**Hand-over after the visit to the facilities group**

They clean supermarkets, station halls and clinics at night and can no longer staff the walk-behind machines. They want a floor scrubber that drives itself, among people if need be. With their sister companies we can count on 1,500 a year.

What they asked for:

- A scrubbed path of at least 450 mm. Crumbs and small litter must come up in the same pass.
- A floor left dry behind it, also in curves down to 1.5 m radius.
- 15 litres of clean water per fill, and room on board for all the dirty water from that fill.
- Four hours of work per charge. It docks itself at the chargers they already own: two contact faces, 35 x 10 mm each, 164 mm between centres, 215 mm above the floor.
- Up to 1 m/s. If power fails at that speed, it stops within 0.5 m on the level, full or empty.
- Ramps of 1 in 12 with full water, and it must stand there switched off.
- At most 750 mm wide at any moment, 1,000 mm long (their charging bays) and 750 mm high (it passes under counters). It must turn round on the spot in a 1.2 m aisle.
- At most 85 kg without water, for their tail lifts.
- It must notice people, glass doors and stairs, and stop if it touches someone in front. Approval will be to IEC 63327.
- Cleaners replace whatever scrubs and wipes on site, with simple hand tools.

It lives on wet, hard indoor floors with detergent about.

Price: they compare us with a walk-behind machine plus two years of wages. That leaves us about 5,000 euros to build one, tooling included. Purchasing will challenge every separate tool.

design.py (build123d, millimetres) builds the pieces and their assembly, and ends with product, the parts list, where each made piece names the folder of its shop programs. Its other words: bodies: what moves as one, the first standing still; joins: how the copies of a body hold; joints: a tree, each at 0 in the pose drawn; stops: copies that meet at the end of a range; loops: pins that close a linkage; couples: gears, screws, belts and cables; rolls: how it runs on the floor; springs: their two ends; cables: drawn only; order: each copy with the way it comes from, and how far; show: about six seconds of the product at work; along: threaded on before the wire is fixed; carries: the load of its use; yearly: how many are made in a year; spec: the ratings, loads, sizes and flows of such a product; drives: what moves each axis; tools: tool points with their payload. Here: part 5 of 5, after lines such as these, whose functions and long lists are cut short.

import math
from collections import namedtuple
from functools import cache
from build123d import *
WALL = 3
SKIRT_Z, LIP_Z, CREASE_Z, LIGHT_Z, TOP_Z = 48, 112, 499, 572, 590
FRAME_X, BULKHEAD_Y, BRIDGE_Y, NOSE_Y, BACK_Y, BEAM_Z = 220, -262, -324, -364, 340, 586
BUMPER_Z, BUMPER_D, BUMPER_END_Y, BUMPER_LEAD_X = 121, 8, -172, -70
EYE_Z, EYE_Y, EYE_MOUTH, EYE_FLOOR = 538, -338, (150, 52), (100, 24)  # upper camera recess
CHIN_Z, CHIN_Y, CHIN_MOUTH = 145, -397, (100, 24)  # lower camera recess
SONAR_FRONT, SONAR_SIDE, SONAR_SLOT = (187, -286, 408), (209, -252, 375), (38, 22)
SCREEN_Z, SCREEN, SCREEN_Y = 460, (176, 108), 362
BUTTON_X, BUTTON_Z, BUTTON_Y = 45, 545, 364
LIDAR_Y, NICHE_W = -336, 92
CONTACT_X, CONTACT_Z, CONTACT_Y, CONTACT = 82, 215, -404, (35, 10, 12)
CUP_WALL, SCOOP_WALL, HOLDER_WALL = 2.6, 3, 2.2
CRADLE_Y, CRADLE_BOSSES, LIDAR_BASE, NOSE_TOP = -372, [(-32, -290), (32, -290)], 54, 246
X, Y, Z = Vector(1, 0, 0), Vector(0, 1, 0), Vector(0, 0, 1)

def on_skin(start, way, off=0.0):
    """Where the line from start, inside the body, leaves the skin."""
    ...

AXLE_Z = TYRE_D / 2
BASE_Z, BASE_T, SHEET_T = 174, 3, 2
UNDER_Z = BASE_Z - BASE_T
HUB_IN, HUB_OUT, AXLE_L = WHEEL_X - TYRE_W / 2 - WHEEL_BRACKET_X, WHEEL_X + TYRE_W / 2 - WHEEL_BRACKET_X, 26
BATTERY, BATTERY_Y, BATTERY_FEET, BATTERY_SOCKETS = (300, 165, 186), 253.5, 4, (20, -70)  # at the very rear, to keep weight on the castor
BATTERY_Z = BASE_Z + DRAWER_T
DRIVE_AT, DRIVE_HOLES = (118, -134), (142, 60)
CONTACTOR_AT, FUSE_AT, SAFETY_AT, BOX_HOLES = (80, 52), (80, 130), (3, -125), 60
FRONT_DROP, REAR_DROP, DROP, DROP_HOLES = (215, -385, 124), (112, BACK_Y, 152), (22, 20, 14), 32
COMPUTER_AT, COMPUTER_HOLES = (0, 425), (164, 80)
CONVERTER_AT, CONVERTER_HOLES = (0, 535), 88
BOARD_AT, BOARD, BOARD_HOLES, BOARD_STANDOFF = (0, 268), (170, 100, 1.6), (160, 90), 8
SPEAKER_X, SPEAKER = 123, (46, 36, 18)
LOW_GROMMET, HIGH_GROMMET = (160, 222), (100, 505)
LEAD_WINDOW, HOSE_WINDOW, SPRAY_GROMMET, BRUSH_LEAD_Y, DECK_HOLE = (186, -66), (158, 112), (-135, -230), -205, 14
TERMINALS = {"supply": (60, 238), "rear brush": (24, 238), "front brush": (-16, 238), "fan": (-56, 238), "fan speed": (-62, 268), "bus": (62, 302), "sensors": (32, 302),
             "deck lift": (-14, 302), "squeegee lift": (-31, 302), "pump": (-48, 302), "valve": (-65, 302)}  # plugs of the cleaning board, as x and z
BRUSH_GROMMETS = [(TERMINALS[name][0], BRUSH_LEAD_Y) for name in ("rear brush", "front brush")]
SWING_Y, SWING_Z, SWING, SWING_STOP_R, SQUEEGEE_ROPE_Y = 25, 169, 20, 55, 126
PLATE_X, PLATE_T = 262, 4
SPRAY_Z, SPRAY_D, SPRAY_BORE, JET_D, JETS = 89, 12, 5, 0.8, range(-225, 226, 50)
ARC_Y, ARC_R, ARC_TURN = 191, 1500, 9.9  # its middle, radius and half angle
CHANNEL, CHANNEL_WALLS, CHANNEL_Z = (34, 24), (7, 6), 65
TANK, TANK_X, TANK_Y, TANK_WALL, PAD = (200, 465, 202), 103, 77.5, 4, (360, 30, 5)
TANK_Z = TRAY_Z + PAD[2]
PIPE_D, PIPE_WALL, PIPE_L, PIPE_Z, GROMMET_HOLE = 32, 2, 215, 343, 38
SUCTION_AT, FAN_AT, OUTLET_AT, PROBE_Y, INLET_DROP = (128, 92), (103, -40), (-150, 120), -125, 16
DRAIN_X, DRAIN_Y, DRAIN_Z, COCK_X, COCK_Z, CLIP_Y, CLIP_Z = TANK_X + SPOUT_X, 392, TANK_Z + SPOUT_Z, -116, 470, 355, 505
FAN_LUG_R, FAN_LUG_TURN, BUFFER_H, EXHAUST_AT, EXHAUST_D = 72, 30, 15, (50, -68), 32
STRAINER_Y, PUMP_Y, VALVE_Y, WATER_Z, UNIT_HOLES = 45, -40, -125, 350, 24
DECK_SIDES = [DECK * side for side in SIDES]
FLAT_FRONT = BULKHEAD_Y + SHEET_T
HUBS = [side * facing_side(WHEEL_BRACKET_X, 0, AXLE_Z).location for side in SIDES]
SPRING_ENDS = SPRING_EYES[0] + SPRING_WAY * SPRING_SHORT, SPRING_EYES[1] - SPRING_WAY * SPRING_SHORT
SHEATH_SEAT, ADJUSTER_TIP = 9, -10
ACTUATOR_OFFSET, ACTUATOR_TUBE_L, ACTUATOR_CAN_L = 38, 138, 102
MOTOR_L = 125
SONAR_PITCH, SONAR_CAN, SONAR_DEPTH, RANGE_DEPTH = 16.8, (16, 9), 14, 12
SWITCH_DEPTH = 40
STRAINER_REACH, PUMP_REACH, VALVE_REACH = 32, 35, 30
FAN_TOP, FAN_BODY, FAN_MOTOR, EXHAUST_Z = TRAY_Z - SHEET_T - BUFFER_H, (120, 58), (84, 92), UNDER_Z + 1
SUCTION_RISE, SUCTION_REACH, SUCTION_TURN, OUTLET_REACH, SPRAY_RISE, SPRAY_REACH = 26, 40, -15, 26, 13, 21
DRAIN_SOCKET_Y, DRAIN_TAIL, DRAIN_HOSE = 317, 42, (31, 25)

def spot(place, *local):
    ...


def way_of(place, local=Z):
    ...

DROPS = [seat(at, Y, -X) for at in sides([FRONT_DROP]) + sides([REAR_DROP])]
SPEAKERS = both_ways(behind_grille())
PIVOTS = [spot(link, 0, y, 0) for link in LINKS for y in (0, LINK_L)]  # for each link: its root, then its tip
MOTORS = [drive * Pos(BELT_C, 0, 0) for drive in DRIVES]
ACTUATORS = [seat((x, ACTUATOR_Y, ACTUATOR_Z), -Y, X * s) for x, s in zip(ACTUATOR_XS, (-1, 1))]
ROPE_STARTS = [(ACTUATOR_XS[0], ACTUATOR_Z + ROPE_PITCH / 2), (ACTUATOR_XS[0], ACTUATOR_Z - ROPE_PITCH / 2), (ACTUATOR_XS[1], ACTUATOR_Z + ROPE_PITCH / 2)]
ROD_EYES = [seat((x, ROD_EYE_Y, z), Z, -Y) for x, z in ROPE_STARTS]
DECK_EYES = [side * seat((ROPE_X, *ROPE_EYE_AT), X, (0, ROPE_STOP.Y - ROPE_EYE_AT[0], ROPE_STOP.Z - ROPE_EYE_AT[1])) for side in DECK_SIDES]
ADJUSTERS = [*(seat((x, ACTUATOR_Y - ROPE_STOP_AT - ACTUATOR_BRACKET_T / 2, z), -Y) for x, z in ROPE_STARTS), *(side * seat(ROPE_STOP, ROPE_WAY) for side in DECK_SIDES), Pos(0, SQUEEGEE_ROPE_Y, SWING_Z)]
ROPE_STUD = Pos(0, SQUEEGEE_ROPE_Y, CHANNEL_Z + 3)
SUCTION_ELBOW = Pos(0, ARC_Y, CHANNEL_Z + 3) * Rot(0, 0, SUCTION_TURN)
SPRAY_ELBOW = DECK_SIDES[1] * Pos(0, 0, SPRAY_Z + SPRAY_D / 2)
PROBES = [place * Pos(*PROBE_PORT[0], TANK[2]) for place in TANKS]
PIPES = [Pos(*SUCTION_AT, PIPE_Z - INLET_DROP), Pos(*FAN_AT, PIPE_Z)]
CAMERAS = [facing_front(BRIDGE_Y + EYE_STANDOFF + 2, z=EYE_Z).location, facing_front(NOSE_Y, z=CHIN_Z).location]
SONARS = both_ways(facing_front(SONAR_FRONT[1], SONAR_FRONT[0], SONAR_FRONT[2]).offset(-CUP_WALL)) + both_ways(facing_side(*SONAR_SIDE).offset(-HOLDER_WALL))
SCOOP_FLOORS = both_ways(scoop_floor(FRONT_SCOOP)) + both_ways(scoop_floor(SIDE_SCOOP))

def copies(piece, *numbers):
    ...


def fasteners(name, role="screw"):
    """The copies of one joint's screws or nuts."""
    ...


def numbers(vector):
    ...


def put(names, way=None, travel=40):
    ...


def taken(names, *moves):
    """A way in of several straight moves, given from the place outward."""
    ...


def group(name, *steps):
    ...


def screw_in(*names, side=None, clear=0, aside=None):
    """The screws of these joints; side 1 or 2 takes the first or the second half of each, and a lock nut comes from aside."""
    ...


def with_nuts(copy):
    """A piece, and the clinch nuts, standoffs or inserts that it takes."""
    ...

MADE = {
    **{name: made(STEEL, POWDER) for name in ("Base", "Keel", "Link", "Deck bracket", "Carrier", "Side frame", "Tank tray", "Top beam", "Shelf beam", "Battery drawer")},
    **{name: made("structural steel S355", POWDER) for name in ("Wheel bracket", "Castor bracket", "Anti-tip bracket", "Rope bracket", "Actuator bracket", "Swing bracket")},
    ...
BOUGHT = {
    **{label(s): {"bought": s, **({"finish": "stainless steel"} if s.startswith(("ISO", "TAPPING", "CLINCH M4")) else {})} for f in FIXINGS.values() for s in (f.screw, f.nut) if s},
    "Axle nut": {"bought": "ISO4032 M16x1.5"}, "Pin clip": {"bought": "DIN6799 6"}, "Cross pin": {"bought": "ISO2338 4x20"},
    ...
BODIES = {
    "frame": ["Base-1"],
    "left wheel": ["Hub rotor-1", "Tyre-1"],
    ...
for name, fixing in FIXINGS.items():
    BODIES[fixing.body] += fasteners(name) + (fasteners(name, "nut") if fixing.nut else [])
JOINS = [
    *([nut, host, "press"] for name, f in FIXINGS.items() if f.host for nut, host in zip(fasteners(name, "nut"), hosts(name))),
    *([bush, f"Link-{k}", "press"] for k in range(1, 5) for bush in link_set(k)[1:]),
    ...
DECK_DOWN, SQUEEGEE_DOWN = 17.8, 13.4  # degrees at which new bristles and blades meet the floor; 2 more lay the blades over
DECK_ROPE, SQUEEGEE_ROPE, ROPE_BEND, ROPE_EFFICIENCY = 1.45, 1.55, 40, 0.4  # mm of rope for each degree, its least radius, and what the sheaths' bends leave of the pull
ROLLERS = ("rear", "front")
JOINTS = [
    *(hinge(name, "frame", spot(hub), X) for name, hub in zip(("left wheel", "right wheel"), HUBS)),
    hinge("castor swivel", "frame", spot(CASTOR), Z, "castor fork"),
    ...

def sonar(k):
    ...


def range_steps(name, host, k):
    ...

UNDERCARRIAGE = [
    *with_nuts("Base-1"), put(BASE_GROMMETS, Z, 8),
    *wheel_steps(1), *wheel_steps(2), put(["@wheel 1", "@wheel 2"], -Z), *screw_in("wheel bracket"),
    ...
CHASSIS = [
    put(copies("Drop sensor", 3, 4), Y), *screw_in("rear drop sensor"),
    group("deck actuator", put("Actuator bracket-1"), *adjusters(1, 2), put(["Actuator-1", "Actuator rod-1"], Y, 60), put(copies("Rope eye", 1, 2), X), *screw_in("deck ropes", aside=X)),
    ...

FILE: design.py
FRONT_MODULE = [
    *(group(f"contact {k}", put(f"Insulator-{k}"), put(f"Contact-{k}", -Y, 10), *screw_in("contact", side=k)) for k in (1, 2)),
    group("nose", *with_nuts("Nose bracket-1"), put(["@contact 1", "@contact 2", "Depth camera-2"], -Y), *screw_in("insulator", "lower camera"),
          put("Lidar cradle-1", Z), put("Lidar-1", Z), *screw_in("cradle", "lidar")),
    group("bridge", *with_nuts("Sensor bridge-1"), put("Depth camera-1", Y), *screw_in("upper camera")),
    *(group(f"sonar holder {k}", put(f"{side} sonar holder-1"), put(sonar(k + 2), X * s, 12)) for k, side, s in ((1, "Left", -1), (2, "Right", 1))),
    group("light", put("Light strip-1"), put("LED strip-1", Y)),
    group("front shell", put("Front shell-1"), put("Camera window-1", Y), put(sonar(1), Y, 12), put(sonar(2), Y, 12), put("@sonar holder 1", X, 50), put("@sonar holder 2", -X, 50), put("@light", Z)),
    group("liner", put("Slot liner-1"), put(copies("Speaker", 1, 2), Y)),
    group("shelf", put("Shelf-1"), put("Camera window-2", Y), put("Safety edge-1", -Y), put(copies("Drop sensor", 1, 2), Y), *screw_in("front drop sensor")),
    range_steps("left scoop", "Left scoop-1", 1), range_steps("right scoop", "Right scoop-1", 2),
    group("front module", *with_nuts("Bulkhead-1"), put(copies("Lead grommet", 1, 2, 3, 4), Y, 8), put(["@nose", "@bridge"], -Y), *screw_in("nose", "bridge"),
          put("@liner", -Y, 260), *screw_in("liner"), put("@shelf", -Y, 280), *screw_in("shelf"), put("@front shell", -Y, 500), *screw_in("front shell", "band"),
          put("@left scoop", -Y, 60), put("@right scoop", -Y, 60), put(["Cleaning board-1", "Computer-1", "Converter-1"], Y), *screw_in("board", "computer", "converter")),
    put("@front module", -Y, 520), *screw_in("bulkhead"),
]
# The front module is on by now, and its leads are plugged while the chassis is open from above.
TANKS_AND_BATTERY = [
    group("tray", *with_nuts("Tank tray-1"), put([*copies("Fan buffer", 1, 2, 3), "Strainer-1", "Pump-1", "Water valve-1"], -Z), *screw_in("buffer", "water units"),
          put("Suction fan-1", -Z), *screw_in("fan"), put(copies("Tank pad", 1, 2, 3), Z)),
    put("@tray", Z, 410), *screw_in("tray"),
    group("battery", put("Battery drawer-1"), put("Battery-1", Z, 230), *screw_in("battery")), put("@battery", Y, 220), *screw_in("drawer"),
    group("clean tank", put("Clean tank-1"), put("Tank grommet-3", -Z, 8), put("Outlet elbow-1", -Z, 12), put("Tank grommet-1", Z, 8), put("Level probe-1", Z, 190), put("Neck gasket-1", Z)),
    group("recovery tank", put("Recovery tank-1"), put(copies("Pipe grommet", 1, 2), -Z, 8), put("Tank grommet-2", Z, 8), put("Neck gasket-2", Z),
          put("Level probe-2", Z, 190), put(copies("Standpipe", 1, 2), Z, 280), put(["Basket-1", "Float valve-1"], Z, 120), put("Return bend-1", Z, 70)),
    put(["@clean tank", "@recovery tank"], Z, 240),
    group("rim", *with_nuts("Rear rim-1")),
    group("top beam", *with_nuts("Top beam-1"), put("Top pad-1", -Z), put("@rim", Z), *screw_in("rim")), put("@top beam", Z, 80), *screw_in("beam"),
    put("Splash cover-1", Z, 70), *screw_in("splash cover", "splash cover rear"),
    *(group(f"cap {k}", put(f"Tank cap-{k}"), put(f"Cap gasket-{k}", -Z, 20)) for k in (1, 2)), put(["@cap 1", "@cap 2"], Z),
]
COVERS = [
    group("rear shell", put("Rear shell-1"), put("Screen-1", Y), put(["Stop switch-1", "Stop button-1"], Y, 55), put(["Key switch-1", "Key-1"], Y, 55), put(["Stop switch nut-1", "Key switch nut-1"], -Y),
          put("Hose clip-1", Y), *screw_in("hose clip")),
    taken("@rear shell", -Z * 15.5, Y * 300), *screw_in("rear shell low", "rear shell high"), put("Drain tail-1", Y, 60), put("Drain cock-1", Y),
    range_steps("left panel", "Left panel-1", 3), range_steps("right panel", "Right panel-1", 4), put("@left panel", X, 110), put("@right panel", -X, 110), *screw_in("panel top"),
    group("lid", *with_nuts("Lid-1")), put("@lid", Z, 60), *(put([f"Hinge base-{k}", f"Hinge flap-{k}"], Z) for k in (1, 2)), *screw_in("hinge rim", "hinge lid"),
]


def run(*corners, on="frame"):
    return on, [Vector(c) for c in corners]


def cable(d, finish, *runs, bend=3.3):
    """Straight runs, each on one body, with corners rounded to so many diameters; between two runs the cable hangs free."""
    through = []
    for body, points in runs:
        ways = [(b - a).normalized() for a, b in zip(points, points[1:])]
        stops = [(points[0], ways[0])]
        for p, a, b in zip(points[1:], ways, ways[1:]):
            back = bend * d * math.tan(math.radians(a.get_angle(b)) / 2)
            stops += [(p - a * back, a), (p + b * back, b)]
        through += [[body, numbers(p), numbers(way)] for p, way in stops + [(points[-1], ways[-1])]]
    return {"d": d, "finish": finish, "through": through}


def lead(d, *corners):
    return cable(d, "black rubber", run(*corners))


def plug(name, out=45):
    """The last straight of a lead, onto its plug on the cleaning board."""
    x, z = TERMINALS[name]
    y = BULKHEAD_Y + BOARD_STANDOFF + BOARD[2] + 10
    return (x, y + out, z), (x, y, z)


def port(s, z, x=125):
    """The last straight of a lead, into the computer's side."""
    return (s * x, PORT_Y, z), (s * 75, PORT_Y, z)


def low_way(s, dx, dz, z):
    """Through a low grommet and up to the computer."""
    x, low = LOW_GROMMET[0] + dx, LOW_GROMMET[1] + dz
    return (s * x, -300, low), (s * x, PORT_Y, low), *port(s, z, x)


def to_safety(x, y):
    """The last straight of a lead, down onto the safety controller."""
    return (SAFETY_AT[0] + x, SAFETY_AT[1] + y, 255), (SAFETY_AT[0] + x, SAFETY_AT[1] + y, BASE_Z + 34)


def bowden(*runs):
    """A lined sheath and its 7 x 19 rope, bought made up with terminals and adjusters; runs: the sheath's, then the rope's."""
    return [cable(d, finish, *each, bend=ROPE_BEND / d) for d, finish, each in zip((5, 2), ("black plastic", "steel"), runs)]


def deck_rope(k):
    """From the rod's eye over the base and past its edge to the deck's eye, in three bends."""
    (x, z), start, end = ROPE_STARTS[k], ADJUSTERS[k], ADJUSTERS[3 + k]
    corners = [(x, -214, z), ((165, -244, 210), (-185, -228, 206))[k], spot(end, 0, 0, 36)]
    return bowden([run(spot(start, 0, 0, SHEATH_SEAT), *corners, spot(end, 0, 0, SHEATH_SEAT))],
                  [run(spot(ROD_EYES[k], 20, 0, 0), spot(ROD_EYES[k], 23, 0, 0), on="deck rod"), run(spot(start, 0, 0, ADJUSTER_TIP), *corners, spot(end, 0, 0, ADJUSTER_TIP)),
                   run(spot(DECK_EYES[k], 23, 0, 0), spot(DECK_EYES[k], 20, 0, 0), on="deck")])


def squeegee_rope():
    (x, z), start, end = ROPE_STARTS[2], ADJUSTERS[2], ADJUSTERS[5]
    corners = [(x, -216, z), (x + 15, -212, 322), (-20, 20, 300), (-15, 32, 299)]
    return bowden([run(spot(start, 0, 0, SHEATH_SEAT), *corners), run(spot(end, 0, 0, 19), spot(end, 0, 0, SHEATH_SEAT), on="swing")],
                  [run(spot(ROD_EYES[2], 20, 0, 0), spot(ROD_EYES[2], 23, 0, 0), on="squeegee rod"), run(spot(start, 0, 0, ADJUSTER_TIP), *corners),
                   run(spot(end, 0, 0, 19), spot(end, 0, 0, ADJUSTER_TIP), on="swing"), run(spot(ROPE_STUD, 0, 0, 19), spot(ROPE_STUD, 0, 0, 15), on="squeegee")])


def side_leads(s):
    """The leads that each side has, for s = 1 on the left and -1 on the right."""
    k, (wx, wy), roller = (1 - s) // 2, LEAD_WINDOW, "rear brush" if s > 0 else "front brush"
    charge, drive = BATTERY_SOCKETS[1] + 6 * s, (DRIVE_AT[0] + (40 if s > 0 else -50), DRIVE_AT[1] + 30)
    front, side = SCOOP_FLOORS[k], SCOOP_FLOORS[2 + k]
    top, back = spot(side, 0, 10, -SCOOP_WALL - 6), spot(front, 0, 0, -SCOOP_WALL - RANGE_DEPTH)
    sensors, (low_x, low_z) = TERMINALS["sensors"], LOW_GROMMET
    ahead, behind = (spot(DROPS[n], 0, 0, DROP[2] / 2) for n in (k, 2 + k))
    return [
        lead(7, (*drive, BASE_Z + 36), (*drive, 248), *([(-140, drive[1], 248)] if s < 0 else []), (s * wx, wy, 248), (s * wx, wy, AXLE_Z), (s * 130, wy, AXLE_Z), (s * 130, 0, AXLE_Z),
             spot(HUBS[k], 0, 0, -AXLE_L + 5)),
        cable(5, "black rubber", run(spot(MOTORS[k], 0, 0, PLATE_X - MOTOR_L), spot(MOTORS[k], 0, 0, PLATE_X - MOTOR_L - 5), on="deck"),
              run((*BRUSH_GROMMETS[k], UNDER_Z - 3), (*BRUSH_GROMMETS[k], TERMINALS[roller][1]), plug(roller)[1])),
        lead(5, (s * (CONTACT_X + 10), CONTACT_Y + CONTACT[2] + 7, CONTACT_Z), (s * (CONTACT_X + 10), -310, CONTACT_Z), (s * LOW_GROMMET[0], -310, CONTACT_Z + 3.5), (s * LOW_GROMMET[0], -200, CONTACT_Z + 3.5),
             (charge, -160, 284), (charge, 60, 284), (charge, 95, SOCKET_Z), (charge, SOCKET_Y, SOCKET_Z)),
        lead(3, back, back - way_of(front) * 14, *low_way(s, 4, 1, 392)),
        lead(3, top, top + Z * 30, (top.X, -10, top.Z + 30), (s * 205, -10, top.Z + 30), (s * 205, -190, top.Z + 30), (s * 178, PORT_Y, 335), *port(s, 400, 178)),
        lead(2.5, spot(SPEAKERS[k], 0, SPEAKER[1] / 2, -9), spot(SPEAKERS[k], 0, 45, -9), *port(s, 384, 112)),
        lead(3, spot(SONARS[k], 6 * s, 0, -SONAR_DEPTH), (s * (SONAR_FRONT[0] + 6), PORT_Y, SONAR_FRONT[2]), *port(s, 424, 150)),
        lead(3, spot(SONARS[2 + k], 0, 0, -SONAR_DEPTH), (s * 165, SONAR_SIDE[1], SONAR_SIDE[2]), *port(s, 416, 140)),
        lead(3, ahead + Y * DROP[2] / 2, ahead + Y * 30, (s * low_x, -300, low_z + 5), (s * low_x, -205, low_z + 5), (s * 120, -180, 255), *to_safety(7 * s - 6, -16)),
        lead(3, behind + X * s * DROP[0] / 2, (s * 144, behind.Y, behind.Z), (s * 144, 300, 156), (s * 118, 240, 156), (s * 118, wy - 7, 156), (s * wx, wy - 7, 156), (s * wx, wy - 7, 255),
             *to_safety(16 * s - 6, 0)),
        lead(3, spot(PROBES[k - 1], 0, -11, 4), (s * TANK_X, -220, TANK_Z + TANK[2] + 4), (s * TANK_X, -220, 335), (sensors[0], -197, 335), *plug("sensors")),
    ]


PORT_Y, SOCKET_Y, SOCKET_Z = FLAT_FRONT + 22, BATTERY_Y - BATTERY[1] / 2 - 12, BATTERY_Z + 156
SWITCH_Y, WATER_X = BUTTON_Y - SWITCH_DEPTH + 9, OUTLET_AT[0]
# Rails. Battery: 25.6 V, 40 A through the main fuse and the contactor, to the servo drive (2 x 8 A at rated power) and the cleaning board (20 A).
# 12 V 10 A: from the converter, on a 10 A fuse ahead of the contactor and enabled by the key, to the computer; it feeds lidar, screen and LED strip, and 5 V to the sensors.
# Stop circuit, 2 A fuse: the key feeds the safety controller, which holds the contactor's coil only while both contacts of the stop button, the safety edge, the four drop sensors and the computer's watchdog allow it.
# Brakes: fed through the servo drive behind the contactor, so any stop or loss of power lets their springs apply: 2 x 6 N m stop 85 kg from the drive's limit of 1 m/s in 0.3 m, and hold it on 10 degrees.
# The key's third position lifts the brakes through the safety controller, with the contactor open, to push the machine.
# Servo drive: both hub motors, with phases, brake, Hall sensors and encoder in one lead through each axle; CAN from the computer.
# Cleaning board: brush motors and fan on switches with shunts (a brush that draws over 6 A for two seconds is stopped), the fan's isolated speed line, pump and valve on switches,
# both actuators on bridges with their potentiometers on inputs, and the level probes; RS485 from the computer.
# Computer: lidar, two cameras, four sonars, four range sensors, two speakers, LED strip, screen. The contacts go to the battery's switched charge port.
CABLES = [
    lead(11, (BATTERY_SOCKETS[0], SOCKET_Y, SOCKET_Z), (BATTERY_SOCKETS[0], 108, SOCKET_Z), (FUSE_AT[0], FUSE_AT[1] + 8, 270), (FUSE_AT[0], FUSE_AT[1] + 8, BASE_Z + 38)),
    lead(11, (FUSE_AT[0], FUSE_AT[1] - 24, 198), (CONTACTOR_AT[0], CONTACTOR_AT[1] + 23, 198)),
    lead(11, (CONTACTOR_AT[0], CONTACTOR_AT[1] - 23, 197), (CONTACTOR_AT[0], DRIVE_AT[1] + 50, 197)),
    lead(9, (CONTACTOR_AT[0] - 22, CONTACTOR_AT[1], 216), (26, CONTACTOR_AT[1], 216), (26, -110, 226), *plug("supply", 70)),
    lead(4, (SAFETY_AT[0] + 20, SAFETY_AT[1] + 24, 190), (SAFETY_AT[0] + 20, CONTACTOR_AT[1], 190), (CONTACTOR_AT[0] - 22, CONTACTOR_AT[1], 190)),
    lead(4, (SAFETY_AT[0] + 30, SAFETY_AT[1], 192), (DRIVE_AT[0] - 64, SAFETY_AT[1], 192)),
    lead(3, (-15, PORT_Y, COMPUTER_AT[1] - 50), (-15, PORT_Y, 352), (-3, -150, 320), *to_safety(-6, -6)),
    lead(5, (FUSE_AT[0] + 9, FUSE_AT[1] - 10, BASE_Z + 38), (FUSE_AT[0] + 9, FUSE_AT[1] - 10, 240), (10, 20, 262), (-125, -222, 336), (-125, -222, CONVERTER_AT[1]), (-70, -248, CONVERTER_AT[1]),
         (-38, -248, CONVERTER_AT[1])),
    lead(5, (0, -243, CONVERTER_AT[1] - 28), (0, -243, COMPUTER_AT[1] + 50)),
    lead(4, (9.5 - BUTTON_X, SWITCH_Y, BUTTON_Z), (BUTTON_X - 9.5, SWITCH_Y, BUTTON_Z)),
    *(lead(4, (x, SWITCH_Y, BUTTON_Z - 9.5), (x, SWITCH_Y - 8, z), (-150, SWITCH_Y - 8, z), (*corner, z), (*corner, low), (corner[0], 105, low), (-20, 105, low), *end)
      for x, z, corner, low, end in ((-BUTTON_X, 440, (-197, 287), 278, to_safety(-14, 14)),
                                     (BUTTON_X, 430, (-192, 294), 272, [(FUSE_AT[0] - 9, FUSE_AT[1] - 10, 250), (FUSE_AT[0] - 9, FUSE_AT[1] - 10, BASE_Z + 38)]))),
    lead(4, (40, PORT_Y, COMPUTER_AT[1] - 50), (40, PORT_Y, 350), (DRIVE_AT[0], DRIVE_AT[1] - 30, 300), (DRIVE_AT[0], DRIVE_AT[1] - 30, BASE_Z + 36)),
    lead(4, (15, PORT_Y, COMPUTER_AT[1] - 50), (15, PORT_Y, 352), (TERMINALS["bus"][0], -197, 336), *plug("bus")),
    lead(6.5, (FAN_AT[0], FAN_AT[1] - FAN_MOTOR[0] / 2, 275), (FAN_AT[0], -120, 275), (TERMINALS["fan"][0], -150, 262), *plug("fan", 55)),
    lead(3, (FAN_AT[0], FAN_AT[1] - FAN_MOTOR[0] / 2, 283), (FAN_AT[0], -120, 283), (TERMINALS["fan speed"][0], -150, 283), *plug("fan speed", 55)),
    lead(4, (WATER_X, PUMP_Y - 18, 275), (WATER_X, -150, 275), *plug("pump", 60)),
    lead(4, (WATER_X + 15, VALVE_Y, 320), (TERMINALS["valve"][0], VALVE_Y, 320), *plug("valve")),
    *(lead(4, spot(place, -ACTUATOR_OFFSET, 0, ACTUATOR_CAN_L), spot(place, -ACTUATOR_OFFSET, 0, ACTUATOR_CAN_L + 20), spot(place, -ACTUATOR_OFFSET, 0, 180) + Z * 48, *plug(name, 52))
      for place, name in zip(ACTUATORS, ("deck lift", "squeegee lift"))),
    lead(4, (0, LIDAR_Y + 4, NOSE_TOP), (0, LIDAR_Y + 4, 205), (80, -318, 205), (135, -318, 205), *low_way(1, -4, 1.5, 432)),
    lead(4, (0, NOSE_Y, CHIN_Z), (0, -335, CHIN_Z), (-60, -318, 205), (-135, -318, 205), *low_way(-1, -4, 1.5, 432)),
    lead(3, (BUMPER_LEAD_X, -429, BUMPER_Z), (BUMPER_LEAD_X, -400, BUMPER_Z), (-175, -350, 135), *low_way(-1, 4.5, -2.5, 440)[:1],
         (-LOW_GROMMET[0] - 4.5, -195, LOW_GROMMET[1] - 2.5), (-120, -172, 250), *to_safety(-22, -12)),
    lead(4, spot(CAMERAS[0]), (0, -283, EYE_Z), (-HIGH_GROMMET[0], -283, HIGH_GROMMET[1]), (-HIGH_GROMMET[0], PORT_Y, HIGH_GROMMET[1]), *port(-1, 460, HIGH_GROMMET[0])),
    lead(3, on_skin((HIGH_GROMMET[0], 0, LIGHT_Z + 9), -Y, -WALL - 2.2), (HIGH_GROMMET[0], -285, LIGHT_Z + 9), (HIGH_GROMMET[0] - 10, -285, 550), (HIGH_GROMMET[0], -285, HIGH_GROMMET[1]),
         (HIGH_GROMMET[0], PORT_Y, HIGH_GROMMET[1]), *port(1, 460, HIGH_GROMMET[0])),
    lead(5, (0, SCREEN_Y - 17, SCREEN_Z), (0, 326, SCREEN_Z), (158, 326, SCREEN_Z), (209, 270, SCREEN_Z), (209, -190, SCREEN_Z), *port(1, 448, 180)),
    *side_leads(1), *side_leads(-1), *deck_rope(0), *deck_rope(1), *squeegee_rope(),
    # Hoses: each is drawn up to the tip of its tail, without the length that is pushed on and the clamp round it
    *(cable(9, "clear", run((WATER_X, y0, WATER_Z), (WATER_X, y1, WATER_Z))) for y0, y1 in ((OUTLET_AT[1] - OUTLET_REACH, STRAINER_Y + STRAINER_REACH), (STRAINER_Y - STRAINER_REACH, PUMP_Y + PUMP_REACH),
                                                                                          (PUMP_Y - PUMP_REACH, VALVE_Y + VALVE_REACH))),
    cable(9, "clear", run((WATER_X, VALVE_Y - VALVE_REACH, WATER_Z), (WATER_X, -212, WATER_Z), (WATER_X, -212, 260), (*SPRAY_GROMMET, 215), (*SPRAY_GROMMET, UNDER_Z - 3)),
          run(spot(SPRAY_ELBOW, SPRAY_REACH + 5, 0, SPRAY_RISE), spot(SPRAY_ELBOW, SPRAY_REACH, 0, SPRAY_RISE), on="deck")),
    # The suction hose is a wire-helix stretch hose, which follows the squeegee's swing and lift.
    cable(PIPE_D + 6, "dark grey plastic", run(spot(SUCTION_ELBOW, SUCTION_REACH, 0, SUCTION_RISE), spot(SUCTION_ELBOW, SUCTION_REACH + 2, 0, SUCTION_RISE), on="squeegee"),
          run((*HOSE_WINDOW, 190), (*HOSE_WINDOW, 220), (*SUCTION_AT, 298), spot(PIPES[0]))),
    # The drain hose hangs on the tail; its cock comes out of the clip and down to a bucket or a floor drain
    cable(DRAIN_HOSE[0], "black rubber", run((DRAIN_X, DRAIN_Y, DRAIN_Z - DRAIN_TAIL), (DRAIN_X, DRAIN_Y, 200), (COCK_X, DRAIN_Y, 200), (COCK_X, DRAIN_Y, COCK_Z)), bend=3.5),
]


product = {
    "name": "Autonomous floor scrubber",
    "yearly": 1500,
    "pieces": {**{name: {"folder": name.lower().replace(" ", "_").replace("-", "_"), **entry} for name, entry in MADE.items()}, **BOUGHT},
    "bodies": BODIES,
    "joins": JOINS,
    "joints": JOINTS,
    "loops": [{"between": ["upper deck link", "deck"], "at": numbers(PIVOTS[3]), "axis": numbers(X)},
              {"between": ["upper squeegee link", "squeegee"], "at": numbers(PIVOTS[7]), "axis": numbers(X)}],
    "couples": [*({"follows": f"{name} motor shaft", "drive": f"{name} roller", "between": [f"Pulley-{k + 2}", f"Pulley-{k}"], "belt": f"Belt-{k}"} for k, name in enumerate(ROLLERS, 1)),
                # Each rope pulls the deck or the squeegee itself, so it is coupled to the joint that carries that body; it cannot push, and its ratio varies a little
                {"follows": "deck rod", "drive": "deck level", "ratio": -DECK_ROPE, "cable": True},
                {"follows": "squeegee rod", "drive": "squeegee level", "ratio": -SQUEEGEE_ROPE, "cable": True}],
    "stops": [*({"joint": "squeegee swing", "at": s * SWING, "between": [*fasteners("swing stop"), "Base-1"]} for s in (-1, 1)),
              {"joint": "lid", "at": 0, "between": ["Lid-1", "Light strip-1"]}, {"joint": "lid", "at": 90, "between": ["Hinge flap-1", "Hinge base-1"]}],
    "springs": [{"copy": "Centring spring-1", "from": ["swing", numbers(SPRING_ENDS[0])], "to": ["frame", numbers(SPRING_ENDS[1])]}],
    "rolls": {"along": numbers(-Y), "wheels": [["left wheel", "Tyre-1"], ["right wheel", "Tyre-2"], ["castor wheel", "Castor wheel-1"]]},

    "drives": [*({"joint": f"{name} wheel", "by": [f"Hub stator-{k}", f"Hub rotor-{k}"], "rated": 5.5, "peak": 16, "speed": 1200, "brake": True} for k, name in enumerate(("left", "right"), 1)),
               *({"joint": f"{name} roller", "by": [f"Brush motor-{k}", f"Brush motor shaft-{k}"], "rated": 1.1, "peak": 2.5, "speed": 4800} for k, name in enumerate(ROLLERS, 1)),
               # The lifts have no brake of their own; their self-locking screws hold them without power
               *({"joint": joint, "by": [f"Actuator-{k}", f"Actuator rod-{k}"], "rated": round(0.5 * ROPE_EFFICIENCY * math.degrees(rope)),
                  "peak": round(0.6 * ROPE_EFFICIENCY * math.degrees(rope)), "speed": round(10 / rope, 1), "brake": True}
                 for k, joint, rope in ((1, "deck lift", DECK_ROPE), (2, "squeegee lift", SQUEEGEE_ROPE)))],
    "tools": [{"on": "Clean tank-1", "at": [-TANK_X, TANK_Y, TANK_Z + TANK[2] / 2], "payload_kg": 15}],
    "carries": [{"on": [tank], "newtons": 150} for tank in ("Clean tank-1", "Recovery tank-1")],
    "cables": CABLES,
    "order": UNDERCARRIAGE + CHASSIS + FRONT_MODULE + TANKS_AND_BATTERY + COVERS,
    "show": [{"move": {"deck lift": DECK_DOWN, "squeegee lift": SQUEEGEE_DOWN}, "seconds": 1},
             {"move": {"roll": 500, "front roller": 1440, "rear roller": 1440, "squeegee swing": 12}, "seconds": 2, "steady": True},
             {"move": {"roll": 1000, "front roller": 2880, "rear roller": 2880, "squeegee swing": 0}, "seconds": 2, "steady": True},
             {"move": {"deck lift": 0, "squeegee lift": 0}, "seconds": 1},
             {"move": {"lid": 80}, "seconds": 1}],
    "spec": {"grams": 70000,
             # The mean draw while it scrubs: brushes 160, fan at its working speed 90, wheels and brakes 50, electronics 45, pump and valve 5; four hours take 91 percent of the pack.
             "volts": 25.6, "watts": 350, "run_hours": 4,
             "flows": [{"of": "water", "bar": 1, "in": [*OUTLET_AT, TANK_Z + 3], "out": numbers(spot(DECK_SIDES[1], JETS[0], 0, SPRAY_Z)), "bore": 2},
                       {"of": "air", "bar": 0.1, "in": [0, ARC_Y, CHANNEL_Z - 3], "out": [*EXHAUST_AT, EXHAUST_Z + 5], "bore": 20}]},
}
